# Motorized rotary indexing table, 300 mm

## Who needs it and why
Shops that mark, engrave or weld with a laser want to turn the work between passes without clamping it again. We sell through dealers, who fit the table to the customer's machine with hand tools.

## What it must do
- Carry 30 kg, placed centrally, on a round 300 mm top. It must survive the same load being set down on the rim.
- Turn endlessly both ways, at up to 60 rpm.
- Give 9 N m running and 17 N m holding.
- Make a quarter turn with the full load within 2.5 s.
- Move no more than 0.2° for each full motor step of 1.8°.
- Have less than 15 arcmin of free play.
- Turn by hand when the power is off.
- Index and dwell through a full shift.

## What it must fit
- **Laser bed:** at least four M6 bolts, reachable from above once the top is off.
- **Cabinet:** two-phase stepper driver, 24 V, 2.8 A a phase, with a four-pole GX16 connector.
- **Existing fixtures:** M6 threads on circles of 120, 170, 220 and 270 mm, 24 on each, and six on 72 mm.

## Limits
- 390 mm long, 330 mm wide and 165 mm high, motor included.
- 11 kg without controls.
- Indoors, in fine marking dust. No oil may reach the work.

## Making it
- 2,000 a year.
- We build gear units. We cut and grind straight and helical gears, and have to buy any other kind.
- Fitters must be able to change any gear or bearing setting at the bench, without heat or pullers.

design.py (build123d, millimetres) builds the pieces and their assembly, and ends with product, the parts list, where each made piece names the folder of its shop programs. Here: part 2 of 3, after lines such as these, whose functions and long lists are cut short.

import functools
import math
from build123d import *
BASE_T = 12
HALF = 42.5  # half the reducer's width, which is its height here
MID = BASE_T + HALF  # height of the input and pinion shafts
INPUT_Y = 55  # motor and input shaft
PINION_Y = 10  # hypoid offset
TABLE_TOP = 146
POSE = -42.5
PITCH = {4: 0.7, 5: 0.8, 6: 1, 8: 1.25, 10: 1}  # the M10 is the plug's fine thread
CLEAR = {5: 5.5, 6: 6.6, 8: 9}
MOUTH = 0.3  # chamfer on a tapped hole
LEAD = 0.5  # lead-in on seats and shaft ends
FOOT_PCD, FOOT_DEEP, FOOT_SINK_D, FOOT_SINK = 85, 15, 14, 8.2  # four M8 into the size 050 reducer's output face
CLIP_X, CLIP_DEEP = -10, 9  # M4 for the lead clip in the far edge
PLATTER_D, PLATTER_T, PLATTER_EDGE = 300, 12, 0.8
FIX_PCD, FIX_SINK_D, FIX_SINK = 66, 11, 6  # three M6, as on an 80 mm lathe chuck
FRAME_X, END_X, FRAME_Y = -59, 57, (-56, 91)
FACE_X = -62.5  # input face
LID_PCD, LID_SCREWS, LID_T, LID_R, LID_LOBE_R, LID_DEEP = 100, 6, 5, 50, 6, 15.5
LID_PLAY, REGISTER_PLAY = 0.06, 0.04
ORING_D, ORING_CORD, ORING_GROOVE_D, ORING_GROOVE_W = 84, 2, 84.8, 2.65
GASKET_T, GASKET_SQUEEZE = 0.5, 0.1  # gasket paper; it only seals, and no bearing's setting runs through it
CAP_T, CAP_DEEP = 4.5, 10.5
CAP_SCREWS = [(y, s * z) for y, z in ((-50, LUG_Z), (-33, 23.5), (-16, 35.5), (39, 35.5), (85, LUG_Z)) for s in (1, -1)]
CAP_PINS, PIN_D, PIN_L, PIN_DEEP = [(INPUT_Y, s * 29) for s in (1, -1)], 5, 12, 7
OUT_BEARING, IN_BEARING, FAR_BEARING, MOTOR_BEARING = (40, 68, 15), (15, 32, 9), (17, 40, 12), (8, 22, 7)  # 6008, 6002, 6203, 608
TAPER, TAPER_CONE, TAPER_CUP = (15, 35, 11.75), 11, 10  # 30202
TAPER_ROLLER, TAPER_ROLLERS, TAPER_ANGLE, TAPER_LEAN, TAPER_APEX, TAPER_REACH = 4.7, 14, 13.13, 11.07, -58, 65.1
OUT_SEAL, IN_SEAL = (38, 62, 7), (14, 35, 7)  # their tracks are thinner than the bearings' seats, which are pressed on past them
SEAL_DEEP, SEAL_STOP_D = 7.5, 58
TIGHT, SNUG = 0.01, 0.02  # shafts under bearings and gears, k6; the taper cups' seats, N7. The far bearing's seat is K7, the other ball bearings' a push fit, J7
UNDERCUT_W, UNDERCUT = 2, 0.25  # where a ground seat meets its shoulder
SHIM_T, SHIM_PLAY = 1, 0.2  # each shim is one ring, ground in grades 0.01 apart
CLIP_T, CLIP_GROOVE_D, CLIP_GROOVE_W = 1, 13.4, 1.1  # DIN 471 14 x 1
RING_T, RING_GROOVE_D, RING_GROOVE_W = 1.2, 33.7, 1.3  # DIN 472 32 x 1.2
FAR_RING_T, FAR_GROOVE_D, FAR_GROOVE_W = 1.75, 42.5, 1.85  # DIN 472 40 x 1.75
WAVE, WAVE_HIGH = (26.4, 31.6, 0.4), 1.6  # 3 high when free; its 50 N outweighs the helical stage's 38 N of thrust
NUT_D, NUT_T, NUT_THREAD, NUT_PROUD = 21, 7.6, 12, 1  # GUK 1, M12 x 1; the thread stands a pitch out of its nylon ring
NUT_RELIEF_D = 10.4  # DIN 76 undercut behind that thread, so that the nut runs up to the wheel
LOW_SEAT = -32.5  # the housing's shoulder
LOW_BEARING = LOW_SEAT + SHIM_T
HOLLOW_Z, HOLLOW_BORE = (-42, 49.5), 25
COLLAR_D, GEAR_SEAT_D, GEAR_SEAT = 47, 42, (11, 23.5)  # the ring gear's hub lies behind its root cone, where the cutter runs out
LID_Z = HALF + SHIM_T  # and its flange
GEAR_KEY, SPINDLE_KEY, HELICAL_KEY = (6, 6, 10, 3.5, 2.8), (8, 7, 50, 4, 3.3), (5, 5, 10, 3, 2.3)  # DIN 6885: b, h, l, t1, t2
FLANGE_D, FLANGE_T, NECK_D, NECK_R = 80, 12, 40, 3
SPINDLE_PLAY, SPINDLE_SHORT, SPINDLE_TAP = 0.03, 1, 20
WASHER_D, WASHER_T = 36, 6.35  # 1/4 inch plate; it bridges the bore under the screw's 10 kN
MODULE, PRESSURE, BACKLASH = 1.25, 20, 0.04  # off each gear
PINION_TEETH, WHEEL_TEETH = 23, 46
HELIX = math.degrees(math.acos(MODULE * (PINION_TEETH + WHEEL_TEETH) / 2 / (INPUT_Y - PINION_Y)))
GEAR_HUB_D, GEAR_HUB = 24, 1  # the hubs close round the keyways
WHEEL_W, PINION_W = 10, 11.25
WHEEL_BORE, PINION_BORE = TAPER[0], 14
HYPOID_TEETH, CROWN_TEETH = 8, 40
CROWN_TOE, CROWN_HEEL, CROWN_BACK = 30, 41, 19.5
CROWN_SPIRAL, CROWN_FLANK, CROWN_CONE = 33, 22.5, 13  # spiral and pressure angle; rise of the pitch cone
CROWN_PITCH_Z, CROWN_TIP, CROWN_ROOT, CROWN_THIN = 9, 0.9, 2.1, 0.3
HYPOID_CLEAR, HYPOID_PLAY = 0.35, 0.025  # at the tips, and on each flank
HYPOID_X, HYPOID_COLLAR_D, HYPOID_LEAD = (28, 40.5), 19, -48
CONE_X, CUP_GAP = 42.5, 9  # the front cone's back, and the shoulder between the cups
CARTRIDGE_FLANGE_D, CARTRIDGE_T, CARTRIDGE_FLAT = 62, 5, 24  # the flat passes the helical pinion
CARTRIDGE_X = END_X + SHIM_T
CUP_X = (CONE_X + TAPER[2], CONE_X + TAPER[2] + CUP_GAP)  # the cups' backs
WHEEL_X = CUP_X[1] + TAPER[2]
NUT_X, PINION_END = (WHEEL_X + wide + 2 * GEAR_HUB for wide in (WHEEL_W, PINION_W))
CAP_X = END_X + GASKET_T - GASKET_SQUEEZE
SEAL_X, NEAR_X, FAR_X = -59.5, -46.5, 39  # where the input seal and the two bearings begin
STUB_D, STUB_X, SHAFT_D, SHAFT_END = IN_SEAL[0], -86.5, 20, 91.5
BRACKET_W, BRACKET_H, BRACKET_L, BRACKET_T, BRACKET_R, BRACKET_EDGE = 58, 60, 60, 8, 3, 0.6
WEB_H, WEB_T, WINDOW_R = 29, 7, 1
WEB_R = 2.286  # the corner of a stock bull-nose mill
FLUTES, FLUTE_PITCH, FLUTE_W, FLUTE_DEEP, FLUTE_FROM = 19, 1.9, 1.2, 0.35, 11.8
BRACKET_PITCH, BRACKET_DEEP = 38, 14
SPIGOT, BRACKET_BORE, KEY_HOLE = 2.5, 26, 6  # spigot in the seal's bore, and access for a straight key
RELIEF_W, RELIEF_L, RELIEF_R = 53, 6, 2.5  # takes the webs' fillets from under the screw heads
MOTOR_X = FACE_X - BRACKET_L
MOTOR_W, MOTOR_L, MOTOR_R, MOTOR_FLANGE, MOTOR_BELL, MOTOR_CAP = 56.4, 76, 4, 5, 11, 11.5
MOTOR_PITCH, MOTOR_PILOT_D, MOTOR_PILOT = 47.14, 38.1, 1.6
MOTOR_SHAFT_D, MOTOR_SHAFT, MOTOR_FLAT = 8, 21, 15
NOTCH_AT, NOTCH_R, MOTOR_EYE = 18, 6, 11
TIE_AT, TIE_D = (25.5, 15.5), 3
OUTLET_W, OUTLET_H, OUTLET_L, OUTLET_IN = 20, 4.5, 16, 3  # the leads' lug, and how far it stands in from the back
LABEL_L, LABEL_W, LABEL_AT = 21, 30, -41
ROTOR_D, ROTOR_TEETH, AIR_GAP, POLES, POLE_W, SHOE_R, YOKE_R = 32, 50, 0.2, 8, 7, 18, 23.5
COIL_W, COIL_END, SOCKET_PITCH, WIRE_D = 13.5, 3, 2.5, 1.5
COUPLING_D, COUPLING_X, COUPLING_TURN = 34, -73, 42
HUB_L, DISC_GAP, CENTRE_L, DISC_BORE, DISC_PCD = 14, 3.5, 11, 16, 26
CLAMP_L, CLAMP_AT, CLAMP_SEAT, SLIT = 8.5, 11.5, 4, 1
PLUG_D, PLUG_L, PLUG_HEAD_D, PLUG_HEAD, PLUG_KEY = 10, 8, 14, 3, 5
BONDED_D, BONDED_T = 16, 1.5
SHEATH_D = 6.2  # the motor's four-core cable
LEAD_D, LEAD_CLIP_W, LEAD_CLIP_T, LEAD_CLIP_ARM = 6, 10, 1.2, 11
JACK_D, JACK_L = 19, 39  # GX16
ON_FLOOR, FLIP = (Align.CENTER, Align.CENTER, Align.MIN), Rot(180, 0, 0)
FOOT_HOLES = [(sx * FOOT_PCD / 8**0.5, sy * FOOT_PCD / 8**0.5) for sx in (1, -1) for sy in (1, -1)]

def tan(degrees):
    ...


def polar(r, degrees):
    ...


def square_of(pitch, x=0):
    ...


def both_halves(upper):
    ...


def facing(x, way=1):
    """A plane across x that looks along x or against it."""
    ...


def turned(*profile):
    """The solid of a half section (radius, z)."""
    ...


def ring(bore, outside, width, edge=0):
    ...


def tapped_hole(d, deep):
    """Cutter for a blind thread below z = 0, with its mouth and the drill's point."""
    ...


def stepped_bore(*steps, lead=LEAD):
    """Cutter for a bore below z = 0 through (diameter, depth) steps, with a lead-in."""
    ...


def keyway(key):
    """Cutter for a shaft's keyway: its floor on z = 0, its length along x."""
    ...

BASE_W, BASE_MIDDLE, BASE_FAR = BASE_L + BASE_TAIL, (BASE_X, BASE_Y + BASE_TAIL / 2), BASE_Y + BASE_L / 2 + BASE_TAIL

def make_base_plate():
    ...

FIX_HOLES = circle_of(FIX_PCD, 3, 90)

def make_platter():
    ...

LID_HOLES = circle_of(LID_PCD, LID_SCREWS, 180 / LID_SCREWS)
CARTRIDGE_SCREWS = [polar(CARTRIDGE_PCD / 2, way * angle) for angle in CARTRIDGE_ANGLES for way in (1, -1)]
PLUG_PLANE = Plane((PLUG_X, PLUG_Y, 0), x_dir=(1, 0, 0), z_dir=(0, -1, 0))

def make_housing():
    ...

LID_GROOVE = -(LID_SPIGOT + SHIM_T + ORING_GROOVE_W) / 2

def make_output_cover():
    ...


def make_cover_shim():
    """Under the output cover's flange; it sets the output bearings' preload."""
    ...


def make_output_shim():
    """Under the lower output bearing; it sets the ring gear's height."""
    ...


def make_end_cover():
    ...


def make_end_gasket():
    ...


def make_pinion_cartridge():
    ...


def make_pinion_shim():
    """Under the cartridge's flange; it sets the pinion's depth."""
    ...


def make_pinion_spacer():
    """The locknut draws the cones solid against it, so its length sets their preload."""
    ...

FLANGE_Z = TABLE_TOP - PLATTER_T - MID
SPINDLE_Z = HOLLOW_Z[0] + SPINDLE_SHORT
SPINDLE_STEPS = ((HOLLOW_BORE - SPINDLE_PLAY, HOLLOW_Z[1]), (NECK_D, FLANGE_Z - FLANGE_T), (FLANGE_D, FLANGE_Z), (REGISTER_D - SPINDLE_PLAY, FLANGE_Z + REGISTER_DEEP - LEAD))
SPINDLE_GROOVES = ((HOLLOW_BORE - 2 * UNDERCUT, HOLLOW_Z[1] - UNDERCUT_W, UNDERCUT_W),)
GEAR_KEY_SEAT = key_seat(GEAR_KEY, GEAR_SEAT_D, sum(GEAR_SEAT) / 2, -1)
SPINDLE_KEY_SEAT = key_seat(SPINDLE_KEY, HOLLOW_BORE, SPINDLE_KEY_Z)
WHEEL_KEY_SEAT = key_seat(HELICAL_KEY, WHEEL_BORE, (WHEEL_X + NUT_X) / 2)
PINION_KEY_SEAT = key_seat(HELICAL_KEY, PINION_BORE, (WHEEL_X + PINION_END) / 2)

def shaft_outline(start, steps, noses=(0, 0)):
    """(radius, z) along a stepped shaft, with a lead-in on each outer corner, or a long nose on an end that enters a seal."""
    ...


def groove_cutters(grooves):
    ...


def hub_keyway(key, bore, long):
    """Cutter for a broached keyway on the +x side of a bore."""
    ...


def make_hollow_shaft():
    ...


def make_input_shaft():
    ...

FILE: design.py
def make_spindle():
    grooves = groove_cutters(SPINDLE_GROOVES)
    with BuildPart() as spindle:
        add(turned(*shaft_outline(SPINDLE_Z, SPINDLE_STEPS)))
        fillet(spindle.edges().filter_by(GeomType.CIRCLE).filter_by_position(Axis.Z, SPINDLE_STEPS[1][1] - 0.1, SPINDLE_STEPS[1][1] + 0.1).sort_by(SortBy.RADIUS)[0], NECK_R)
        add(grooves, mode=Mode.SUBTRACT)
        with Locations(-Plane.XY.offset(SPINDLE_Z)):
            add(tapped_hole(8, SPINDLE_TAP), mode=Mode.SUBTRACT)
        with Locations((0, 0, FLANGE_Z)), Locations(*FIX_HOLES):
            CounterSinkHole(3, 3 + MOUTH, counter_sink_angle=90)
        with Locations(SPINDLE_KEY_SEAT):
            add(keyway(SPINDLE_KEY), mode=Mode.SUBTRACT)
    return spindle.part


def make_retaining_washer():
    return ring(CLEAR[8], WASHER_D, WASHER_T)


# ======== Helical stage

def pitch_radius(teeth):
    return MODULE * teeth / math.cos(math.radians(HELIX)) / 2


def helical_gear(teeth, wide, bore, hand):
    """Involute teeth between two short hubs, with a keyed bore; hand = 1 is right-handed."""
    pitch = pitch_radius(teeth)
    angle = math.atan(tan(PRESSURE) / math.cos(math.radians(HELIX)))
    base, root, tip = pitch * math.cos(angle), pitch - 1.25 * MODULE, pitch + MODULE

    def half_tooth(r):
        roll = math.acos(min(base / r, 1))
        return math.degrees(math.pi / 2 / teeth - BACKLASH / 2 / pitch + math.tan(angle) - angle - math.tan(roll) + roll)

    radii = [root + (tip - root) * k / 5 for k in range(6)]
    with BuildSketch() as section:
        with BuildLine():
            for k in range(teeth):
                at, step = 360 * k / teeth, 360 / teeth
                rise, fall = (Spline(*[polar(r, at + side * half_tooth(r)) for r in radii]) for side in (-1, 1))
                RadiusArc(rise @ 1, fall @ 1, -tip)
                RadiusArc(fall @ 0, polar(root, at + step - half_tooth(root)), -root)
        make_face()
    with BuildPart() as gear:
        with Locations((0, 0, GEAR_HUB)):
            add(Solid.extrude_linear_with_rotation(section.face(), (0, 0, 0), (0, 0, wide), hand * math.degrees(wide * tan(HELIX) / pitch)))
        Cylinder(GEAR_HUB_D / 2, wide + 2 * GEAR_HUB, align=ON_FLOOR)
        with Locations(-Plane.XY, Plane.XY.offset(wide + 2 * GEAR_HUB)):
            add(stepped_bore((bore, wide), lead=MOUTH), mode=Mode.SUBTRACT)
        add(hub_keyway(HELICAL_KEY, bore, 4 * wide), mode=Mode.SUBTRACT)
    return gear.part


def make_helical_pinion():
    return helical_gear(PINION_TEETH, PINION_W, PINION_BORE, 1)


def make_helical_wheel():
    return helical_gear(WHEEL_TEETH, WHEEL_W, WHEEL_BORE, -1)


# ======== Hypoid set: a gear maker cuts it to this drawing, hardens it and laps it as a pair; the ring gear's flanks are straight

HYPOID_RATIO = CROWN_TEETH / HYPOID_TEETH
CROWN_MEAN = (CROWN_TOE + CROWN_HEEL) / 2


def crown_pitch(r):
    """Height of the ring gear's pitch cone; its teeth point down."""
    return CROWN_PITCH_Z + (r - CROWN_MEAN) * tan(CROWN_CONE)


def crown_tooth(r, z):
    """Middle and half width of a ring gear tooth, in degrees, at radius r and height z."""
    half = (z - crown_pitch(r)) * tan(CROWN_FLANK) / math.cos(math.radians(CROWN_SPIRAL)) - CROWN_THIN
    return math.degrees(tan(CROWN_SPIRAL) * math.log(r / CROWN_MEAN)), 90 / CROWN_TEETH + math.degrees(half / r)


def make_hypoid_ring_gear():
    sections = []
    for k in range(5):
        r = CROWN_TOE - 1 + k * (CROWN_HEEL - CROWN_TOE + 2) / 4
        flanks = [(z, *crown_tooth(r, z)) for z in (crown_pitch(r) - CROWN_TIP - LEAD, crown_pitch(r) + CROWN_ROOT)]
        corners = [(*polar(r, mid + half), z) for z, mid, half in flanks] + [(*polar(r, mid - half + 360 / CROWN_TEETH), z) for z, mid, half in flanks[::-1]]
        sections.append(Wire.make_polygon(corners))
    gap = Solid.make_loft(sections)
    low, high = GEAR_SEAT
    boss = COLLAR_D / 2 + 1
    with BuildPart() as gear:
        add(turned((GEAR_SEAT_D / 2, low + LEAD), (GEAR_SEAT_D / 2 + LEAD, low), (CROWN_TOE, low), (CROWN_TOE, crown_pitch(CROWN_TOE) - CROWN_TIP), (CROWN_HEEL, crown_pitch(CROWN_HEEL) - CROWN_TIP),
                   (CROWN_HEEL, CROWN_BACK - 3), (CROWN_HEEL - 3, CROWN_BACK), (boss + 3, CROWN_BACK), (boss, high - 1), (boss, high), (GEAR_SEAT_D / 2, high)))
        with PolarLocations(0, CROWN_TEETH):
            add(gap, mode=Mode.SUBTRACT)
        add(hub_keyway(GEAR_KEY, GEAR_SEAT_D, 3 * high), rotation=(0, 0, 180), mode=Mode.SUBTRACT)
    return gear.part


def pinion_gap(x, rho):
    """The angles between which a ring gear tooth sweeps the pinion's circle of radius rho, at x."""
    swept = []
    for k in range(-140, 141):
        z, side = polar(rho, k / 2)
        r = math.hypot(x, PINION_Y + side)
        if z > crown_pitch(r) - CROWN_TIP - HYPOID_CLEAR - HYPOID_PLAY:
            mid, half = crown_tooth(r, z)
            at = k / 2 - HYPOID_RATIO * (math.degrees(math.atan2(PINION_Y + side, x)) - mid)
            swept += [at + way * (HYPOID_RATIO * half + math.degrees(HYPOID_PLAY / rho)) for way in (1, -1)]
    return min(swept), max(swept)


def make_hypoid_pinion():
    sections, step = [], 360 / HYPOID_TEETH
    for k in range(9):
        x = HYPOID_X[0] + k * (HYPOID_X[1] - HYPOID_X[0]) / 8
        pitch = crown_pitch(math.hypot(x, PINION_Y))
        root, tip = pitch - CROWN_TIP - HYPOID_CLEAR, pitch + CROWN_ROOT - HYPOID_CLEAR
        gaps = [(rho, pinion_gap(x, rho)) for rho in (root + (tip - root) * f for f in (0, 0.1, 0.3, 0.55, 0.8, 1))]
        edges = []
        for n in range(HYPOID_TEETH):
            down, up, beyond = ([Vector(*polar(rho, 90 - gap[side] - m * step), x) for rho, gap in gaps] for side, m in ((0, n), (1, n), (0, n + 1)))
            edges += [Edge.make_spline(down[::-1], parameters=range(6)), Edge.make_line(down[0], up[0]), Edge.make_spline(up, parameters=range(6)), Edge.make_line(up[-1], beyond[-1])]
        sections.append(Wire(edges))
    teeth = Solid.make_loft(sections)
    # The front cone is pressed on; the rear cone and the wheel are a push fit
    steps = ((HYPOID_COLLAR_D, CONE_X), (TAPER[0] + TIGHT, CONE_X + TAPER_CONE), (TAPER[0] - TIGHT, NUT_X - LEAD), (NUT_THREAD, NUT_X + NUT_T + NUT_PROUD))
    grooves = groove_cutters(((NUT_RELIEF_D, NUT_X - LEAD, UNDERCUT_W),))
    with BuildPart() as pinion:
        add(turned(*shaft_outline(HYPOID_X[1], steps)))
        add(grooves, mode=Mode.SUBTRACT)
        add(teeth)
        with Locations(WHEEL_KEY_SEAT):
            add(keyway(HELICAL_KEY), mode=Mode.SUBTRACT)
    return pinion.part


# ======== Motor bracket: a length of extruded tube; z runs from the reducer's face to the motor, y is up

BRACKET_SCREWS, MOTOR_SCREWS = square_of(BRACKET_PITCH), square_of(MOTOR_PITCH)
WINDOW_W = BRACKET_W - 2 * WEB_T


def flute_line():
    """(depth, z) along a fluted side."""
    starts = [FLUTE_FROM + k * FLUTE_PITCH for k in range(FLUTES)]
    return [point for z in starts for point in ((0, z - FLUTE_W / 2), (FLUTE_DEEP, z), (0, z + FLUTE_W / 2))]


def make_motor_bracket():
    half = BRACKET_W / 2
    with BuildPart() as bracket:
        with BuildSketch(Plane.XZ):
            side = [(half - depth, z) for depth, z in ((0, 0), *flute_line(), (0, BRACKET_L))]
            Polygon(*side, *[(-x, z) for x, z in reversed(side)], align=None)
            with Locations((0, BRACKET_L / 2)):
                RectangleRounded(WINDOW_W, BRACKET_L - 2 * BRACKET_T, WINDOW_R, mode=Mode.SUBTRACT)
        extrude(amount=BRACKET_H / 2, both=True)
        with BuildPart(mode=Mode.INTERSECT) as block:  # the flanges' corners and edges
            with BuildSketch():
                RectangleRounded(BRACKET_W, BRACKET_H, BRACKET_R)
            extrude(amount=BRACKET_L)
            chamfer(block.edges().group_by(Axis.Z)[0] + block.edges().group_by(Axis.Z)[-1], BRACKET_EDGE)
        with BuildSketch(Plane.YZ):  # the sides are cut down to two webs
            with Locations(*[(way * (WEB_H + BRACKET_H) / 2, BRACKET_L / 2) for way in (1, -1)]):
                RectangleRounded(BRACKET_H, BRACKET_L - 2 * BRACKET_T, WEB_R)
        extrude(amount=half, both=True, mode=Mode.SUBTRACT)
        for way in (1, -1):
            with BuildSketch(Plane.XZ.offset(way * WEB_H / 2)):
                with Locations((0, BRACKET_T + RELIEF_L / 2)):
                    RectangleRounded(RELIEF_W, RELIEF_L, RELIEF_R)
            extrude(amount=way * half, mode=Mode.SUBTRACT)
        spigot = (IN_SEAL[1] - REGISTER_PLAY) / 2
        add(turned((0, 0), (0, -SPIGOT), (spigot - LEAD, -SPIGOT), (spigot, LEAD - SPIGOT), (spigot, 0)))
        Hole(BRACKET_BORE / 2)
        with Locations(*BRACKET_SCREWS):
            Cylinder(CLEAR[6] / 2, BRACKET_T, align=ON_FLOOR, mode=Mode.SUBTRACT)
        with Locations((0, 0, BRACKET_L)):
            add(stepped_bore((MOTOR_PILOT_D + REGISTER_PLAY, BRACKET_T)), mode=Mode.SUBTRACT)
            with Locations(*BRACKET_SCREWS):
                Hole(KEY_HOLE / 2, BRACKET_T)
            with Locations(*MOTOR_SCREWS):
                Hole(5 / 2, BRACKET_T)
    return bracket.part


# ======== Stepper motor, bought; its face lies on z = 0 and its lead outlet toward -y

TIES = [(sx * TIE_AT[0], sy * TIE_AT[1]) for sx in (1, -1) for sy in (1, -1)]
STACK = (MOTOR_CAP - MOTOR_L, -MOTOR_BELL)
MOTOR_BEARINGS = (2.5 - MOTOR_L, -0.5 - MOTOR_BEARING[2])
BOARD_Z, BOARD_T = STACK[0] - COIL_END - 2.2, 1.2
SOCKET_W, SOCKET_H = 13, 3.4
SOCKET_Y, SOCKET_Z = -(MOTOR_W + SOCKET_H) / 2 - 0.1, OUTLET_IN + OUTLET_L - MOTOR_L


def motor_section():
    with BuildSketch() as section:
        Rectangle(MOTOR_W, MOTOR_W)
        with Locations(*square_of(2 * NOTCH_AT + MOTOR_W)):
            RectangleRounded(MOTOR_W, MOTOR_W, NOTCH_R, mode=Mode.SUBTRACT)
        fillet([v for v in section.vertices() if max(abs(v.X), abs(v.Y)) > MOTOR_W / 2 - 0.1], 1)
        with Locations(*TIES):
            Circle(TIE_D / 2, mode=Mode.SUBTRACT)
    return section.face()


def make_motor_front_bell():
    section = motor_section()
    with BuildPart() as bell:
        extrude(section, amount=-MOTOR_BELL)
        with BuildSketch():
            RectangleRounded(MOTOR_W, MOTOR_W, MOTOR_R)
            with Locations(*MOTOR_SCREWS):
                Circle(5.1 / 2, mode=Mode.SUBTRACT)
        extrude(amount=-MOTOR_FLANGE)
        Cylinder(MOTOR_PILOT_D / 2, MOTOR_PILOT, align=ON_FLOOR)
        with Locations(*TIES):
            CounterBoreHole(TIE_D / 2, TIE_D + 0.2, TIE_D - 0.2)
        with BuildSketch(Plane.XY.offset(-MOTOR_BELL)):  # room for the coils' ends
            RegularPolygon(YOKE_R, POLES, major_radius=False, rotation=180 / POLES)
        extrude(amount=COIL_END + 0.5, mode=Mode.SUBTRACT)
        with Locations(-Plane.XY.offset(-MOTOR_BELL)):
            CounterBoreHole(MOTOR_EYE / 2 + 2, MOTOR_BEARING[1] / 2, MOTOR_BELL + MOTOR_BEARINGS[1] + MOTOR_BEARING[2])
    return bell.part


def make_motor_stator():
    section, bore = motor_section(), ROTOR_D / 2 + AIR_GAP
    with BuildSketch() as shoes:
        Circle(SHOE_R)
        with PolarLocations(SHOE_R, POLES, 180 / POLES):
            Rectangle(6, 2, mode=Mode.SUBTRACT)
    with BuildPart() as stator:
        with BuildSketch(Plane.XY.offset(STACK[0])):
            add(section)
            RegularPolygon(YOKE_R, POLES, major_radius=False, rotation=180 / POLES, mode=Mode.SUBTRACT)
            add(shoes.sketch)
            with PolarLocations(bore, POLES):
                Rectangle(YOKE_R - bore + 1, POLE_W, align=(Align.MIN, Align.CENTER))
            Circle(bore, mode=Mode.SUBTRACT)
            with Locations(*[Rot(0, 0, 360 * (k / POLES + (n + 0.5) / ROTOR_TEETH)) * Pos(bore, 0) for k in range(POLES) for n in range(-2, 2)]):
                Rectangle(1.6, 1, mode=Mode.SUBTRACT)
        extrude(amount=STACK[1] - STACK[0])
    return stator.part


def make_motor_winding():
    long, middle = STACK[1] - STACK[0], sum(STACK) / 2
    with BuildPart() as winding:
        with BuildSketch(*[Plane((*polar(SHOE_R + 0.2, a), middle), x_dir=(0, 0, 1), z_dir=(*polar(1, a), 0)) for a in range(0, 360, 360 // POLES)]):
            RectangleRounded(long + 2 * COIL_END, COIL_W, COIL_END)
            Rectangle(long, POLE_W, mode=Mode.SUBTRACT)
        extrude(amount=YOKE_R - SHOE_R - 0.6)
        with Locations((0, 0, STACK[0] - COIL_END - 1)):  # the wires from coil to coil
            add(ring(2 * YOKE_R - 5, 2 * YOKE_R - 2, 2))
    return winding.part


def make_motor_rear_cap():
    section, back = Pos(0, 0, -MOTOR_L) * motor_section(), -MOTOR_L
    with BuildPart() as cap:
        extrude(section, amount=MOTOR_CAP)
        chamfer(cap.faces().sort_by(Axis.Z)[0].outer_wire().edges(), MOUTH)
        with Locations((0, -MOTOR_W / 2, back + OUTLET_IN)):
            Box(OUTLET_W, OUTLET_H, OUTLET_L, align=(Align.CENTER, Align.MAX, Align.MIN))
        chamfer(cap.edges().filter_by(Axis.Z).group_by(Axis.Y)[0], LEAD)
        with BuildSketch(Plane.XY.offset(BOARD_Z)):
            RegularPolygon(YOKE_R, POLES, major_radius=False, rotation=180 / POLES)
            Circle(MOTOR_BEARING[1] / 2 + 2.5, mode=Mode.SUBTRACT)
            with Locations((0, SOCKET_Y - SOCKET_H / 2)):
                Rectangle(SOCKET_W, OUTLET_L, align=(Align.CENTER, Align.MIN))
        extrude(amount=OUTLET_L, mode=Mode.SUBTRACT)
        with Locations((0, 0, STACK[0])):
            CounterBoreHole(MOTOR_EYE / 2, MOTOR_BEARING[1] / 2, STACK[0] - MOTOR_BEARINGS[0] + 0.5)
    return cap.part


def make_motor_rotor():
    middle, cup = sum(STACK) / 2, (STACK[1] - STACK[0]) / 2 - 1.5
    with BuildPart() as rotor:
        add(turned(*shaft_outline(MOTOR_BEARINGS[0], ((MOTOR_SHAFT_D, MOTOR_BEARINGS[0] + MOTOR_BEARING[2]), (MOTOR_EYE, MOTOR_BEARINGS[1]), (MOTOR_SHAFT_D, MOTOR_SHAFT)))))
        with Locations((0, 0, middle)):  # the magnet
            Cylinder(ROTOR_D / 2 - 2, 3)
        for way in (1, -1):  # two toothed cups, half a tooth apart
            with BuildSketch(Plane.XY.offset(middle + way)):
                Circle(ROTOR_D / 2)
                with PolarLocations(ROTOR_D / 2, ROTOR_TEETH, way * 90 / ROTOR_TEETH):
                    Rectangle(1.8, 1.1, mode=Mode.SUBTRACT)
            extrude(amount=way * cup)
        with Locations((MOTOR_SHAFT_D / 2 - 0.5, 0, MOTOR_SHAFT - MOTOR_FLAT)):
            Box(1, MOTOR_SHAFT_D, MOTOR_FLAT, align=(Align.MIN, Align.CENTER, Align.MIN), mode=Mode.SUBTRACT)
    return rotor.part


def make_motor_tie_screw():
    with BuildPart() as screw:
        add(turned((0, -MOUTH), (TIE_D - 0.6, -MOUTH), (TIE_D - 0.3, -1), (TIE_D - 0.3, 0.2 - TIE_D), (TIE_D / 2, 0.2 - TIE_D), (TIE_D / 2, 1 - MOTOR_L), (1, MOUTH - MOTOR_L), (0, MOUTH - MOTOR_L)))
        Box(TIE_D, 0.6, TIE_D, mode=Mode.SUBTRACT)
        Box(0.6, TIE_D, TIE_D, mode=Mode.SUBTRACT)
    return screw.part


def make_motor_board():
    with BuildPart() as board:
        with BuildSketch(Plane.XY.offset(BOARD_Z)):
            Polygon(*[(x, y) for y, x in both_halves(((SOCKET_Y - SOCKET_H / 2, SOCKET_W / 2), (0.2 - YOKE_R, SOCKET_W / 2), (0.2 - YOKE_R, 9), (-SHOE_R, 13), (2 - SHOE_R, 13)))], align=None)
        extrude(amount=BOARD_T)
    return board.part


def make_motor_socket():
    with BuildPart() as socket:
        with Locations((0, SOCKET_Y, BOARD_Z + BOARD_T)):
            Box(SOCKET_W, SOCKET_H, SOCKET_Z - BOARD_Z - BOARD_T, align=ON_FLOOR)
        with Locations((0, SOCKET_Y, SOCKET_Z)), GridLocations(SOCKET_PITCH, 0, 4, 1):
            Hole(WIRE_D / 2 + 0.1, 4)
    return socket.part


def make_motor_label():
    with BuildPart() as label:
        with BuildSketch(Plane((0, MOTOR_W / 2, LABEL_AT), x_dir=(1, 0, 0), z_dir=(0, 1, 0))):
            RectangleRounded(LABEL_W, LABEL_L, 2)
        extrude(amount=0.15)
    return label.part


# ======== Double disc coupling, bought; a hub's outer face lies on z = 0, its slit on +y

def coupling_hub(bore):
    with BuildPart() as hub:
        add(ring(bore, COUPLING_D, HUB_L, MOUTH))
        Box(SLIT, COUPLING_D, CLAMP_L, align=(Align.CENTER, Align.MIN, Align.MIN), mode=Mode.SUBTRACT)
        with Locations((-SLIT / 2, 0, CLAMP_L)):
            Box(COUPLING_D, COUPLING_D, SLIT, align=Align.MIN, mode=Mode.SUBTRACT)
        with Locations(CLAMP_PLANE):
            Hole(2)
            Cylinder(3.7, COUPLING_D, align=ON_FLOOR, mode=Mode.SUBTRACT)
            Cylinder(2.2, 2 * CLAMP_SEAT, mode=Mode.SUBTRACT)
    return hub.part


CLAMP_PLANE = Plane((-CLAMP_SEAT, CLAMP_AT, CLAMP_L / 2), x_dir=(0, 0, 1), z_dir=(-1, 0, 0))


def make_coupling_reducer_hub():
    return coupling_hub(STUB_D)


def make_coupling_motor_hub():
    return coupling_hub(MOTOR_SHAFT_D)


def make_coupling_disc():
    with BuildPart() as pack:
        with Locations((0, 0, DISC_GAP / 2 - 0.3)):
            add(ring(DISC_BORE, COUPLING_D - 2, 0.6))
        for k in range(4):  # spacers, to the hub and to the centre ring in turn
            with Locations((*polar(DISC_PCD / 2, 90 * k + 70), k % 2 * DISC_GAP / 2)):
                Cylinder(2.7, DISC_GAP / 2, align=ON_FLOOR)
    return pack.part


# ======== Standard parts

def bearing_race(size):
    bore, outside, wide = size
    return (bore + outside) / 4, 0.145 * (outside - bore), wide / 2  # pitch radius, ball radius, middle


def inner_ring(size):
    pitch, ball, middle = bearing_race(size)
    with BuildPart() as part:
        add(ring(size[0], 2 * pitch - 1.25 * ball, size[2], MOUTH))
        with Locations((0, 0, middle)):
            Torus(pitch, ball + 0.02, mode=Mode.SUBTRACT)
    return part.part


def outer_ring(size):
    """With its balls and its two shields."""
    pitch, ball, middle = bearing_race(size)
    with BuildPart() as part:
        add(ring(2 * pitch + 1.25 * ball, size[1], size[2], MOUTH))
        with Locations((0, 0, middle)), PolarLocations(pitch, int(1.9 * pitch / ball)):
            Sphere(ball)
        with Locations((0, 0, 0.5), (0, 0, size[2] - 1)):
            add(ring(2 * pitch - 1.25 * ball + 0.4, size[1] - 1, 0.5))
    return part.part


def make_taper_cup():
    with BuildPart() as cup:
        Cylinder(TAPER[1] / 2, TAPER_CUP, align=ON_FLOOR)
        chamfer(cup.edges().filter_by(GeomType.CIRCLE), LEAD)
        Cone(0.04 - TAPER_APEX * tan(TAPER_ANGLE), 0.04 + (TAPER_CUP - TAPER_APEX) * tan(TAPER_ANGLE), TAPER_CUP, align=ON_FLOOR, mode=Mode.SUBTRACT)
    return cup.part


def make_taper_cone():
    """The inner ring with its rollers and cage."""
    bore, outside, wide = TAPER
    taper, long = TAPER_ANGLE - TAPER_LEAN, 0.68 * TAPER_CONE
    low, high = wide - 0.87 * TAPER_CONE, wide - 0.19 * TAPER_CONE  # the raceway lies between two ribs
    r_low, r_high = ((z - TAPER_APEX) * tan(TAPER_LEAN - taper) + 0.05 for z in (low, high))
    cage, flare = (bore + outside) / 4 + 0.2 * TAPER_ROLLER, 0.41 * TAPER_CONE * tan(TAPER_LEAN)
    small, large = r_low + 0.12 * TAPER_ROLLER, r_high + 0.35 * TAPER_ROLLER
    with BuildPart() as cone:
        with Locations((0, 0, (low + high) / 2)):
            Cone(cage - flare, cage + flare, 0.82 * TAPER_CONE)
            Cone(cage - flare - LEAD, cage + flare - LEAD, 0.82 * TAPER_CONE, mode=Mode.SUBTRACT)
        with PolarLocations(0, TAPER_ROLLERS), Locations(Pos(0, 0, TAPER_APEX) * Rot(0, TAPER_LEAN, 0) * Pos(0, 0, TAPER_REACH)):
            Cone((TAPER_REACH - long / 2) * tan(taper), (TAPER_REACH + long / 2) * tan(taper), long)
        add(turned((bore / 2, wide - TAPER_CONE), (small, wide - TAPER_CONE), (small, low), (r_low, low), (r_high, high), (large, high), (large, wide), (bore / 2 + LEAD, wide), (bore / 2, wide - LEAD)))
    return cone.part


def shaft_seal(size):
    """Its air side lies on z = 0."""
    r, room, wide = size[0] / 2, (size[1] - size[0]) / 2, size[2]
    case = [(0.93, 0), (1, 0.1), (1, 0.9), (0.93, 1), (0.76, 1), (0.72, 0.95), (0.72, 0.28)]
    lip = [(0.3, 0.28), (0.25, 0.42), (0.3, 0.56), (0.3, 0.76), (0.36, 0.8), (0.36, 0.88), (0.3, 0.95), (0.23, 0.95), (0, 0.72), (0.205, 0.28), (0.22, 0)]
    with BuildPart() as seal:
        with BuildSketch(Plane.XZ):
            Polygon(*[(r + a * room, b * wide) for a, b in case], *[(r + a * wide, b * wide) for a, b in lip], align=None)
            with Locations((r + 0.34 * wide, 0.66 * wide)):
                Circle(0.07 * wide)  # the garter spring
        revolve(axis=Axis.Z)
    return seal.part


def make_o_ring():
    with BuildPart() as o_ring:
        Torus(ORING_D / 2 + ORING_CORD / 2 + 0.2, ORING_CORD / 2)
    return o_ring.part


def circlip(groove, thick, back, lug, gap, way):
    """DIN 471 on a shaft (way = 1) or DIN 472 in a bore (-1); its gap is at -y."""
    r = groove / 2
    eye = r + way * lug / 2
    eyes = [(side * (gap + lug) / 2, -math.sqrt(eye**2 - (gap + lug) ** 2 / 4)) for side in (1, -1)]
    with BuildPart() as clip:
        with BuildSketch():
            if way < 0:
                Circle(r)
            with Locations((0, way * 0.2 * back)):
                Circle(r + way * 0.8 * back, mode=Mode.ADD if way > 0 else Mode.SUBTRACT)
            with Locations(*eyes):
                Circle(0.55 * lug)
                Circle(0.23 * lug, mode=Mode.SUBTRACT)
            Circle(r, mode=Mode.SUBTRACT if way > 0 else Mode.INTERSECT)
            Rectangle(gap, groove, align=(Align.CENTER, Align.MAX), mode=Mode.SUBTRACT)
        extrude(amount=thick)
    return clip.part


def make_input_wave_washer():
    """Three waves, at their working height."""
    bore, outside, thick = WAVE
    wave = (WAVE_HIGH - thick) / 2
    rims = [Edge.make_spline([(*polar(d / 2, a), wave + polar(wave, 3 * a)[0]) for a in range(0, 360, 10)], periodic=True) for d in (bore, outside)]
    with BuildPart() as washer:
        extrude(Face.make_surface_from_curves(*rims), amount=thick, dir=(0, 0, 1))
    return washer.part


def parallel_key(key):
    with BuildPart() as part:
        add(keyway(key))
        chamfer(part.edges().group_by(Axis.Z)[0] + part.edges().group_by(Axis.Z)[-1], MOUTH)
    return part.part


def make_locknut():
    with BuildPart() as nut:
        add(turned((NUT_THREAD / 2, 0), (NUT_D / 2 - 1.5, 0), (NUT_D / 2, 1), (NUT_D / 2, 5), (NUT_D / 2 - 1.5, 5), (NUT_D / 2 - 1.5, NUT_T - 1), (NUT_D / 2 - 2.5, NUT_T), (NUT_THREAD / 2, NUT_T)))
        with PolarLocations(NUT_D / 2, 4):
            Box(2.8, 3, 2 * NUT_T, mode=Mode.SUBTRACT)
    return nut.part


def socket_head(d, long, head_d, head, key, socket):
    with BuildPart() as screw:
        add(turned((0, -long), (0.4 * d, -long), (d / 2, 0.1 * d - long), (d / 2, 0), (head_d / 2, 0), (head_d / 2, 0.9 * head), (head_d / 2 - 0.1 * head, head), (0, head)))
        with BuildSketch(Plane.XY.offset(head)):
            RegularPolygon(key / 2, 6, major_radius=False)
        extrude(amount=-socket, mode=Mode.SUBTRACT)
    return screw.part


def cap_screw(d, long):
    """ISO 4762."""
    head_d, key = {4: (7, 3), 5: (8.5, 4), 6: (10, 5), 8: (13, 6)}[d]
    return socket_head(d, long, head_d, d, key, 0.55 * d)


def button_screw(d, long):
    """ISO 7380."""
    head_d, key = {5: (9.5, 3), 8: (14, 5)}[d]
    rim, crown = (head_d / 2, 0.1 * d), (0.7 * key, 0.55 * d)
    with BuildPart() as screw:
        with BuildSketch(Plane.XZ):
            with BuildLine():
                Polyline(crown, (0, crown[1]), (0, -long), (0.4 * d, -long), (d / 2, 0.1 * d - long), (d / 2, 0), (head_d / 2, 0), rim)
                RadiusArc(rim, crown, -1.1 * d)
            make_face()
        revolve(axis=Axis.Z)
        with BuildSketch(Plane.XY.offset(crown[1])):
            RegularPolygon(key / 2, 6, major_radius=False)
        extrude(amount=-0.4 * d, mode=Mode.SUBTRACT)
    return screw.part


def make_lead_clip():
    """A P-clip; the leads run along y."""
    r = LEAD_D / 2 + LEAD_CLIP_T
    with BuildPart() as clip:
        with BuildSketch(Plane.XZ):
            Rectangle(LEAD_CLIP_ARM + LEAD_CLIP_W / 2, 2 * LEAD_CLIP_T, align=Align.MIN)
            with Locations((0, r)):
                Circle(r)
                Circle(LEAD_D / 2, mode=Mode.SUBTRACT)
        extrude(amount=LEAD_CLIP_W / 2, both=True)
        with Locations((LEAD_CLIP_ARM, 0)):
            Hole(2.2)
        fillet(clip.edges().filter_by(Axis.Z).group_by(Axis.X)[-1], 0.4 * LEAD_CLIP_W)
    return clip.part


def make_lead_plug():
    """GX16-4; the cable enters at z = 0."""
    with BuildPart() as plug:
        add(turned((3.5, 0), (5.5, 0), (5.5, 8), (8.5, 11), (8.5, 25), (JACK_D / 2, 25), (JACK_D / 2, 35.5), (8, 35.5), (8, 27), (6.45, 27), (6.45, JACK_L), (0, JACK_L), (0, 24), (3.5, 24)))
        with Locations((0, 0, JACK_L)):
            with PolarLocations(3.8, 4, 45):
                Hole(0.8, 10)
            with Locations((0, 6.25, -5)):  # its key
                Box(1.8, 0.9, 10)
    return plug.part


# ======== Assembly

def along_x(x, y, turn=0, way=1):
    """z along +x (or against it) at the height of the input shaft."""
    return Pos(0, y, MID) * Rot(turn, 0, 0) * facing(x, way).location


RATIO = HYPOID_RATIO * WHEEL_TEETH / PINION_TEETH
PINION_TURN, INPUT_TURN = -HYPOID_RATIO * POSE, RATIO * POSE
COUPLING_END = COUPLING_X - 2 * (HUB_L + DISC_GAP) - CENTRE_L
CLIP_AT = Vector(CLIP_X, BASE_FAR + LEAD_CLIP_T + LEAD_D / 2, BASE_T / 2 + LEAD_CLIP_ARM)
JACK_AT = Vector(35, BASE_FAR + 13, JACK_D / 2)
SHEATH_WAY = (*(CLIP_AT + Vector(x, 0, 0) for x in (-75, -8, 8)), JACK_AT, JACK_AT + Vector(10, 0, 0))  # from where the leads gather, through the clip, into the plug's clamp

if __name__ == "__main__":
    box = Pos(0, 0, MID)
    output = box * Rot(0, 0, POSE)
    pinion_shaft, input_shaft = along_x(0, PINION_Y, PINION_TURN), along_x(0, INPUT_Y, INPUT_TURN)
    motor, rotor = along_x(MOTOR_X, INPUT_Y), along_x(MOTOR_X, INPUT_Y, COUPLING_TURN)
    bracket, cap = along_x(FACE_X, INPUT_Y, way=-1), along_x(CAP_X, 0)
    hubs = along_x(COUPLING_X, INPUT_Y, COUPLING_TURN, -1), along_x(COUPLING_END, INPUT_Y, COUPLING_TURN)
    platter = Pos(0, 0, TABLE_TOP - PLATTER_T) * Rot(0, 0, POSE)
    plug = box * PLUG_PLANE.location

    clip = Plane((CLIP_X, BASE_FAR, CLIP_AT.Z), x_dir=(0, 0, -1), z_dir=(0, 1, 0)).location
    output_bearings = [box * Pos(0, 0, z) for z in (LOW_BEARING, GEAR_SEAT[1])]
    near_bearing, far_bearing, cartridge = along_x(NEAR_X, INPUT_Y), along_x(FAR_X, INPUT_Y), along_x(CARTRIDGE_X, PINION_Y)
    taper_bearings = [along_x(CUP_X[0], PINION_Y, way=-1), along_x(CUP_X[1], PINION_Y)]
    motor_bearings = [motor * Pos(0, 0, z) for z in MOTOR_BEARINGS]

    out_inner, out_outer, out_seal = inner_ring(OUT_BEARING), outer_ring(OUT_BEARING), shaft_seal(OUT_SEAL)
    motor_inner, motor_outer, cup, cone = inner_ring(MOTOR_BEARING), outer_ring(MOTOR_BEARING), make_taper_cup(), make_taper_cone()
    helical_key, dowel = parallel_key(HELICAL_KEY), turned(*shaft_outline(0, ((PIN_D, PIN_L),)))
    tie, disc, button = make_motor_tie_screw(), make_coupling_disc(), button_screw(5, 14)
    m4x12, m5x12, m5x14, m5x20, m6x16, m6x20, m8x16 = (cap_screw(*size) for size in ((4, 12), (5, 12), (5, 14), (5, 20), (6, 16), (6, 20), (8, 16)))

    assembly = Compound(children=[
        Pos(0, 0, 0) * make_base_plate(),  # Base plate-1
        *[Pos(x, y, FOOT_SINK) * FLIP * m8x16 for x, y in FOOT_HOLES],  # Base screw
        box * make_housing(),  # Housing-1
        box * Pos(0, 0, HALF) * make_cover_shim(),  # Cover shim-1
        box * Pos(0, 0, LID_Z) * make_output_cover(),  # Output cover-1
        box * Pos(0, 0, LID_Z + LID_GROOVE + ORING_GROOVE_W / 2) * make_o_ring(),  # Cover O-ring-1
        *[box * Pos(x, y, LID_Z + LID_T) * m5x20 for x, y in LID_HOLES],  # Output cover screw
        along_x(END_X - GASKET_SQUEEZE / 2, 0) * make_end_gasket(),  # End gasket-1
        cap * make_end_cover(),  # End cover-1
        *[cap * Pos(y, z, CAP_T) * button for y, z in CAP_SCREWS],  # End cover screw
        *[along_x(END_X - PIN_DEEP, 0) * Pos(y, z) * dowel for y, z in CAP_PINS],  # Dowel
        plug * ring(PLUG_D + 0.7, BONDED_D, BONDED_T),  # Plug seal-1
        plug * Pos(0, 0, BONDED_T) * socket_head(PLUG_D, PLUG_L, PLUG_HEAD_D, PLUG_HEAD, PLUG_KEY, PLUG_KEY),  # Oil plug-1
        output * make_hollow_shaft(),  # Hollow shaft-1
        output * GEAR_KEY_SEAT * parallel_key(GEAR_KEY),  # Ring gear key-1
        output * make_hypoid_ring_gear(),  # Hypoid ring gear-1
        *[at * out_inner for at in output_bearings],  # Output bearing inner ring
        *[at * out_outer for at in output_bearings],  # Output bearing outer ring
        box * Pos(0, 0, LOW_SEAT) * make_output_shim(),  # Output shim-1
        box * Pos(0, 0, SEAL_DEEP - OUT_SEAL[2] - HALF) * out_seal,  # Output seal-1
        box * Pos(0, 0, LID_Z + LID_T - SEAL_DEEP + OUT_SEAL[2]) * FLIP * out_seal,  # Output seal-2
        pinion_shaft * make_hypoid_pinion(),  # Hypoid pinion-1
        *[at * cone for at in taper_bearings],  # Pinion bearing cone
        *[at * cup for at in taper_bearings],  # Pinion bearing cup
        pinion_shaft * Pos(0, 0, CONE_X + TAPER_CONE) * make_pinion_spacer(),  # Pinion spacer-1
        cartridge * make_pinion_cartridge(),  # Pinion cartridge-1
        cartridge * Pos(0, 0, -SHIM_T) * make_pinion_shim(),  # Pinion shim-1
        *[cartridge * Pos(y, z, CARTRIDGE_T) * m5x14 for y, z in CARTRIDGE_SCREWS],  # Cartridge screw
        pinion_shaft * WHEEL_KEY_SEAT * helical_key,  # Helical key-1
        pinion_shaft * Pos(0, 0, WHEEL_X) * make_helical_wheel(),  # Helical wheel-1
        pinion_shaft * Pos(0, 0, NUT_X) * make_locknut(),  # Pinion locknut-1
        input_shaft * make_input_shaft(),  # Input shaft-1
        input_shaft * PINION_KEY_SEAT * helical_key,  # Helical key-2
        input_shaft * Pos(0, 0, WHEEL_X) * make_helical_pinion(),  # Helical pinion-1
        near_bearing * inner_ring(IN_BEARING),  # Input bearing inner ring-1
        near_bearing * outer_ring(IN_BEARING),  # Input bearing outer ring-1
        near_bearing * Pos(0, 0, -WAVE_HIGH) * make_input_wave_washer(),  # Input wave washer-1
        near_bearing * Pos(0, 0, -WAVE_HIGH - RING_T) * circlip(RING_GROOVE_D, RING_T, 3.2, 4, 6, -1),  # Bore circlip-1
        far_bearing * inner_ring(FAR_BEARING),  # Far bearing inner ring-1
        far_bearing * outer_ring(FAR_BEARING),  # Far bearing outer ring-1
        far_bearing * Pos(0, 0, FAR_BEARING[2]) * circlip(FAR_GROOVE_D, FAR_RING_T, 3.9, 5.8, 7, -1),  # Far circlip-1
        along_x(PINION_END, INPUT_Y) * circlip(CLIP_GROOVE_D, CLIP_T, 2.1, 3.4, 3.3, 1),  # Shaft circlip-1
        along_x(SEAL_X, INPUT_Y) * shaft_seal(IN_SEAL),  # Input seal-1
        output * make_spindle(),  # Spindle-1
        output * SPINDLE_KEY_SEAT * parallel_key(SPINDLE_KEY),  # Spindle key-1
        output * Pos(0, 0, HOLLOW_Z[0] - WASHER_T) * make_retaining_washer(),  # Retaining washer-1
        output * Pos(0, 0, HOLLOW_Z[0] - WASHER_T) * FLIP * button_screw(8, 20),  # Spindle screw-1
        platter * make_platter(),  # Platter-1
        *[platter * Pos(x, y, PLATTER_T - FIX_SINK) * m6x16 for x, y in FIX_HOLES],  # Platter screw
        bracket * make_motor_bracket(),  # Motor bracket-1
        *[bracket * Pos(x, y, BRACKET_T) * m6x20 for x, y in BRACKET_SCREWS],  # Bracket screw
        hubs[0] * make_coupling_reducer_hub(),  # Coupling reducer hub-1
        hubs[1] * make_coupling_motor_hub(),  # Coupling motor hub-1
        *[at * Pos(0, 0, HUB_L) * disc for at in hubs],  # Coupling disc pack
        hubs[0] * Pos(0, 0, HUB_L + DISC_GAP) * ring(DISC_BORE, COUPLING_D, CENTRE_L, MOUTH),  # Coupling centre ring-1
        *[at * CLAMP_PLANE.location * m4x12 for at in hubs],  # Coupling screw
        motor * make_motor_front_bell(),  # Motor front bell-1
        motor * make_motor_stator(),  # Motor stator-1
        motor * make_motor_winding(),  # Motor winding-1
        motor * make_motor_rear_cap(),  # Motor rear cap-1
        rotor * make_motor_rotor(),  # Motor rotor-1
        *[at * motor_inner for at in motor_bearings],  # Motor bearing inner ring
        *[at * motor_outer for at in motor_bearings],  # Motor bearing outer ring
        motor_bearings[0] * Pos(0, 0, -0.5) * ring(17, MOTOR_BEARING[1] - 0.4, 0.5),  # Motor wave washer-1
        *[motor * Pos(x, y) * tie for x, y in TIES],  # Motor tie screw
        motor * make_motor_board(),  # Motor board-1
        motor * make_motor_socket(),  # Motor socket-1
        motor * make_motor_label(),  # Motor rating plate-1
        *[motor * Pos(x, y, -MOTOR_FLANGE) * FLIP * m5x12 for x, y in MOTOR_SCREWS],  # Motor screw
        clip * make_lead_clip(),  # Lead clip-1
        clip * Pos(LEAD_CLIP_ARM, 0, 2 * LEAD_CLIP_T) * cap_screw(4, 10),  # Clip screw-1
        Pos(JACK_AT) * facing(0).location * make_lead_plug(),  # Lead plug-1
    ])

    def copies(name, count):
        return [f"{name}-{k + 1}" for k in range(count)]

    def made(folder, material, finish):
        return {"folder": folder, "material": material, "finish": finish}

    def bought(name, material, finish, grams, **more):
        return {"bought": name, "material": material, "finish": finish, "grams": grams, **more}

    def thread(male, d, pitch, start, end):
        return [{"male": male, "d": d, "pitch": pitch, "from": list(start), "to": list(end)}]

    def put(names, way, travel):
        return {"put": [names] if isinstance(names, str) else names, "from": list(way), "travel": travel}

    def bearing(name, k):
        return [f"{name} bearing inner ring-{k}", f"{name} bearing outer ring-{k}"]

    def cable(d, colour, way):
        return {"d": d, "finish": f"{colour} plastic", "through": [["frame", list(at), [1, 0, 0]] for at in way]}

    def lead(k, colour):
        socket, core = Vector(MOTOR_X + SOCKET_Z, INPUT_Y + (k - 1.5) * SOCKET_PITCH, MID + SOCKET_Y), Vector(0, *square_of(WIRE_D + 0.1)[3 - k])
        return cable(WIRE_D, colour, (socket - Vector(3, 0, 0), socket + Vector(12, 0, 0), *(at + core for at in (*SHEATH_WAY[:-1], JACK_AT + Vector(23, 0, 0)))))

    UP, DOWN, END, FRONT = (0, 0, 1), (0, 0, -1), (1, 0, 0), (-1, 0, 0)
    GREY, BLACK_STEEL, STEEL = "#c9d3d9 paint", "blackened steel", "ground steel"
    BLACK, SILVER = "#191b22 anodised aluminium", "#ccd4e0 anodised aluminium"
    STEPPER = "NEMA 23 stepper motor 56 x 76, two phases, 24 V, 2.8 A, 1.9 N m, D shaft 8"
    COUPLING = "double disc coupling 34 x 46, clamp hubs bored 8 and 14, 3 N m"
    HYPOID = "hypoid reducer gear set 8:40, offset 10, case-hardened and lapped"
    BALL_6008, ROLLER_30202 = "ball bearing 6008-2RS C3, 40 x 68 x 15", "taper roller bearing 30202, 15 x 35 x 11.75"
    clamp_thread = thread(False, 4, PITCH[4], (SLIT / 2, CLAMP_AT, CLAMP_L / 2), (10, CLAMP_AT, CLAMP_L / 2))
    motor_fixed = ["Motor stator-1", "Motor front bell-1", "Motor rear cap-1", "Motor winding-1", "Motor wave washer-1", "Motor board-1", "Motor socket-1", "Motor rating plate-1", *copies("Motor tie screw", 4), *copies("Motor bearing outer ring", 2)]
    motor_moving = ["Motor rotor-1", *copies("Motor bearing inner ring", 2)]
    coupling = ["Coupling reducer hub-1", "Coupling motor hub-1", "Coupling centre ring-1", *copies("Coupling disc pack", 2)]

    product = {
        "name": "Motorized rotary indexing table, 300 mm",
        "yearly": 2000,
        "pieces": {
            "Base plate": made("base_plate", "aluminium 6061-T6", BLACK),
            "Housing": made("housing", "aluminium A380", GREY),
            "Output cover": made("output_cover", "aluminium A380", GREY),
            "End cover": made("end_cover", "aluminium A380", GREY),
            "End gasket": made("end_gasket", "card", "black card"),  # oil-proof gasket paper
            "Hollow shaft": made("hollow_shaft", "steel C45", STEEL),
            "Input shaft": made("input_shaft", "steel C45", STEEL),
            "Pinion cartridge": made("pinion_cartridge", "steel C45", STEEL),
            "Pinion spacer": made("pinion_spacer", "steel C45", STEEL),
            "Pinion shim": made("pinion_shim", "spring steel", STEEL),
            "Output shim": made("output_shim", "spring steel", STEEL),
            "Cover shim": made("cover_shim", "spring steel", STEEL),
            "Helical pinion": made("helical_pinion", "case-hardening steel 16MnCr5", STEEL),
            "Helical wheel": made("helical_wheel", "case-hardening steel 16MnCr5", STEEL),
            "Spindle": made("spindle", "steel C45", BLACK_STEEL),
            "Retaining washer": made("retaining_washer", "alloy steel 42CrMo4", BLACK_STEEL),
            "Platter": made("platter", "aluminium 6061-T6", SILVER),
            "Motor bracket": made("motor_bracket", "aluminium 6061-T6", BLACK),
            "Hypoid ring gear": bought(HYPOID, "case-hardening steel 16MnCr5", STEEL, 296),
            "Hypoid pinion": bought(HYPOID, "case-hardening steel 16MnCr5", STEEL, 100, threads=thread(True, NUT_THREAD, 1, (0, 0, NUT_X - LEAD + UNDERCUT_W), (0, 0, NUT_X + NUT_T + NUT_PROUD))),
            "Pinion locknut": bought("slotted locknut GUK 1, M12 x 1, 21 x 7.6, with nylon insert", "steel C45", "zinc steel", 11, threads=thread(False, NUT_THREAD, 1, (0, 0, 0), (0, 0, NUT_T))),
            "Output bearing inner ring": bought(BALL_6008, "bearing steel 100Cr6", STEEL, 65),
            "Output bearing outer ring": bought(BALL_6008, "bearing steel 100Cr6", STEEL, 125),
            "Pinion bearing cone": bought(ROLLER_30202, "bearing steel 100Cr6", STEEL, 34),
            "Pinion bearing cup": bought(ROLLER_30202, "bearing steel 100Cr6", STEEL, 16),
            "Input bearing inner ring": {"bought": "BEARING 6002"},
            "Input bearing outer ring": {"bought": "BEARING 6002"},
            "Far bearing inner ring": {"bought": "BEARING 6203"},
            "Far bearing outer ring": {"bought": "BEARING 6203"},
            "Input wave washer": bought("wave spring washer for bearing 6201, 31.6 x 26.4 x 0.4, 50 N", "spring steel", "bright steel", 0.75, flexible=True),
            "Output seal": bought("rotary shaft seal 38 x 62 x 7, type A, nbr", "rubber NBR", "black rubber", 29),
            "Input seal": bought("rotary shaft seal 14 x 35 x 7, type A, nbr", "rubber NBR", "black rubber", 12),
            "Cover O-ring": {"bought": "ORING 84x2", "material": "rubber NBR"},
            "Oil plug": bought("screw plug DIN908 M10x1, steel, hexagon socket 5", "mild steel S235", "zinc steel", 7.3, threads=thread(True, PLUG_D, 1, (0, 0, -BONDED_T), (0, 0, -PLUG_L))),
            "Plug seal": bought("bonded seal M10, 10.7 x 16 x 1.5, nitrile, 400 bar", "zinc steel", "zinc steel", 1),
            "Shaft circlip": bought("shaft circlip DIN 471 14 x 1, groove 13.4 x 1.1", "spring steel", BLACK_STEEL, 0.6),
            "Bore circlip": bought("bore circlip DIN 472 32 x 1.2, groove 33.7 x 1.3", "spring steel", BLACK_STEEL, 2.2),
            "Far circlip": bought("bore circlip DIN 472 40 x 1.75, groove 42.5 x 1.85", "spring steel", BLACK_STEEL, 5),
            "Ring gear key": bought("parallel key DIN6885 A 6 x 6 x 10, steel C45", "steel C45", "bright steel", 2.5),
            "Spindle key": bought("parallel key DIN6885 A 8 x 7 x 50, steel C45", "steel C45", "bright steel", 21),
            "Helical key": bought("parallel key DIN6885 A 5 x 5 x 10, steel C45", "steel C45", "bright steel", 1.7),
            "End cover screw": {"bought": "ISO7380 M5x14", "finish": BLACK_STEEL},
            "Spindle screw": {"bought": "ISO7380 M8x20", "finish": BLACK_STEEL},
            "Dowel": {"bought": "ISO2338 5x12"},
            **{f"{name} screw": {"bought": f"ISO4762 {size}", "finish": BLACK_STEEL} for name, size in (
                ("Base", "M8x16"), ("Output cover", "M5x20"), ("Cartridge", "M5x14"), ("Platter", "M6x16"),
                ("Bracket", "M6x20"), ("Coupling", "M4x12"), ("Motor", "M5x12"), ("Clip", "M4x10"))},
            "Coupling reducer hub": bought(COUPLING, "aluminium 7075-T6", "aluminium", 26, threads=clamp_thread),
            "Coupling motor hub": bought(COUPLING, "aluminium 7075-T6", "aluminium", 30, threads=clamp_thread),
            "Coupling centre ring": bought(COUPLING, "aluminium 7075-T6", "aluminium", 21),
            "Coupling disc pack": bought(COUPLING, "stainless spring steel 301", BLACK_STEEL, 5),
            "Motor front bell": bought(STEPPER, "aluminium A380", "#26282f paint", 65),
            "Motor rear cap": bought(STEPPER, "aluminium A380", "#26282f paint", 60),
            "Motor stator": bought(STEPPER, "electrical steel M400-50A", "#34363d paint", 540),
            "Motor winding": bought(STEPPER, "copper", "copper", 90),
            "Motor rotor": bought(STEPPER, "electrical steel M400-50A", STEEL, 320),
            "Motor bearing inner ring": bought(STEPPER, "bearing steel 100Cr6", STEEL, 3),
            "Motor bearing outer ring": bought(STEPPER, "bearing steel 100Cr6", STEEL, 9),
            "Motor wave washer": bought(STEPPER, "spring steel", BLACK_STEEL, 0.4),
            "Motor tie screw": bought(STEPPER, "bolt steel 23MnB4", "zinc steel", 4),
            "Motor board": bought(STEPPER, "FR4", "green plastic", 0.7),
            "Motor socket": bought(STEPPER, "PA6", "white plastic", 0.5),
            "Motor rating plate": bought(STEPPER, "PET", "#c9d3de plastic", 0.1),
            "Lead clip": bought("nylon P-clip 6 mm, 10 wide, M4, black", "PA6", "black plastic", 0.7),
            "Lead plug": bought("GX aviation plug GX16-4, 4 contacts, 7 mm cable, 200 V, 5 A", "zinc", "nickel", 24),
        },
        "bodies": {
            "frame": ["Base plate-1", "Housing-1"],
            "platter": ["Platter-1", *copies("Platter screw", 3), "Spindle-1", "Spindle key-1", "Retaining washer-1", "Spindle screw-1", "Hollow shaft-1", "Ring gear key-1", "Hypoid ring gear-1", *copies("Output bearing inner ring", 2)],
            "pinion shaft": ["Hypoid pinion-1", *copies("Pinion bearing cone", 2), "Pinion spacer-1", "Helical key-1", "Helical wheel-1", "Pinion locknut-1"],
            "input shaft": ["Input shaft-1", "Helical key-2", "Helical pinion-1", "Input bearing inner ring-1", "Far bearing inner ring-1", "Shaft circlip-1", *coupling, *copies("Coupling screw", 2), *motor_moving],
        },
        "joins": [
            *[[a, b, "press"] for a, b in (
                ("Output bearing inner ring-1", "Hollow shaft-1"), ("Output bearing inner ring-2", "Hollow shaft-1"), ("Hypoid ring gear-1", "Hollow shaft-1"),
                ("Output seal-1", "Housing-1"), ("Output seal-2", "Output cover-1"), ("Input seal-1", "Housing-1"),
                ("Pinion bearing cone-1", "Hypoid pinion-1"), ("Pinion bearing cup-1", "Pinion cartridge-1"), ("Pinion bearing cup-2", "Pinion cartridge-1"),
                ("Input bearing inner ring-1", "Input shaft-1"), ("Far bearing inner ring-1", "Input shaft-1"), ("Far bearing outer ring-1", "Housing-1"), ("Helical pinion-1", "Input shaft-1"),
                ("Dowel-1", "Housing-1"), ("Dowel-2", "Housing-1"))],
            ["Shaft circlip-1", "Input shaft-1", "snap"],
            ["Bore circlip-1", "Housing-1", "snap"],
            ["Far circlip-1", "Housing-1", "snap"],
            ["Coupling reducer hub-1", "Input shaft-1", "clamp"],
            ["Coupling motor hub-1", "Motor rotor-1", "clamp"],
        ],
        "joints": [
            {"name": "index", "type": "hinge", "on": "frame", "moves": "platter", "at": [0, 0, MID], "axis": [0, 0, 1]},
            {"name": "pinion", "type": "hinge", "on": "frame", "moves": "pinion shaft", "at": [WHEEL_X, PINION_Y, MID], "axis": [1, 0, 0]},
            {"name": "motor", "type": "hinge", "on": "frame", "moves": "input shaft", "at": [0, INPUT_Y, MID], "axis": [1, 0, 0]},
        ],
        "couples": [
            {"follows": "pinion", "drive": "index", "ratio": -HYPOID_RATIO, "between": ["Hypoid pinion-1", "Hypoid ring gear-1"]},
            {"follows": "motor", "drive": "pinion", "ratio": -WHEEL_TEETH / PINION_TEETH, "between": ["Helical pinion-1", "Helical wheel-1"]},
        ],
        # The motor gives 1 N m running, falling to 0.9 at its top 600 rpm, through 10:1 at 90%; the peak is its 1.9 N m holding torque
        "drives": [{"joint": "index", "by": ["Motor stator-1", "Motor rotor-1"], "rated": 9, "peak": 17, "speed": 360, "brake": False}],
        "tools": [{"on": "Platter-1", "at": [0, 0, TABLE_TOP], "payload_kg": 30}],
        "carries": [{"on": ["Platter-1"], "newtons": 300}],
        # Supply: one rail, 24 V DC at 4 A, through a 5 A slow fuse in the laser machine's cabinet.
        # Emergency stop: the controller ramps the motor to a standstill in 1 s, and a delayed safety relay cuts that rail after 1.5 s.
        # Motor: a two-phase chopper driver in that cabinet, set to 2.8 A, with step, direction and enable inputs.
        # Leads: A+ black, A- green, B+ red, B- blue, 0.5 mm2 each, from the motor's socket to the 5 A keyed plug, where they are soldered.
        # The table has no brake, encoder or sensor: motor current holds each station, and without it the platter coasts and turns by hand.
        # The controller's zero is set anew after each loss of power. Its ramp suits the load: 80 deg/s2 with 30 kg, a quarter turn in 2.1 s,
        # at which the seals' drag still keeps the teeth on their driving flanks.
        "cables": [*(lead(k, colour) for k, colour in enumerate(("black", "green", "red", "blue"))), cable(SHEATH_D, "black", SHEATH_WAY)],
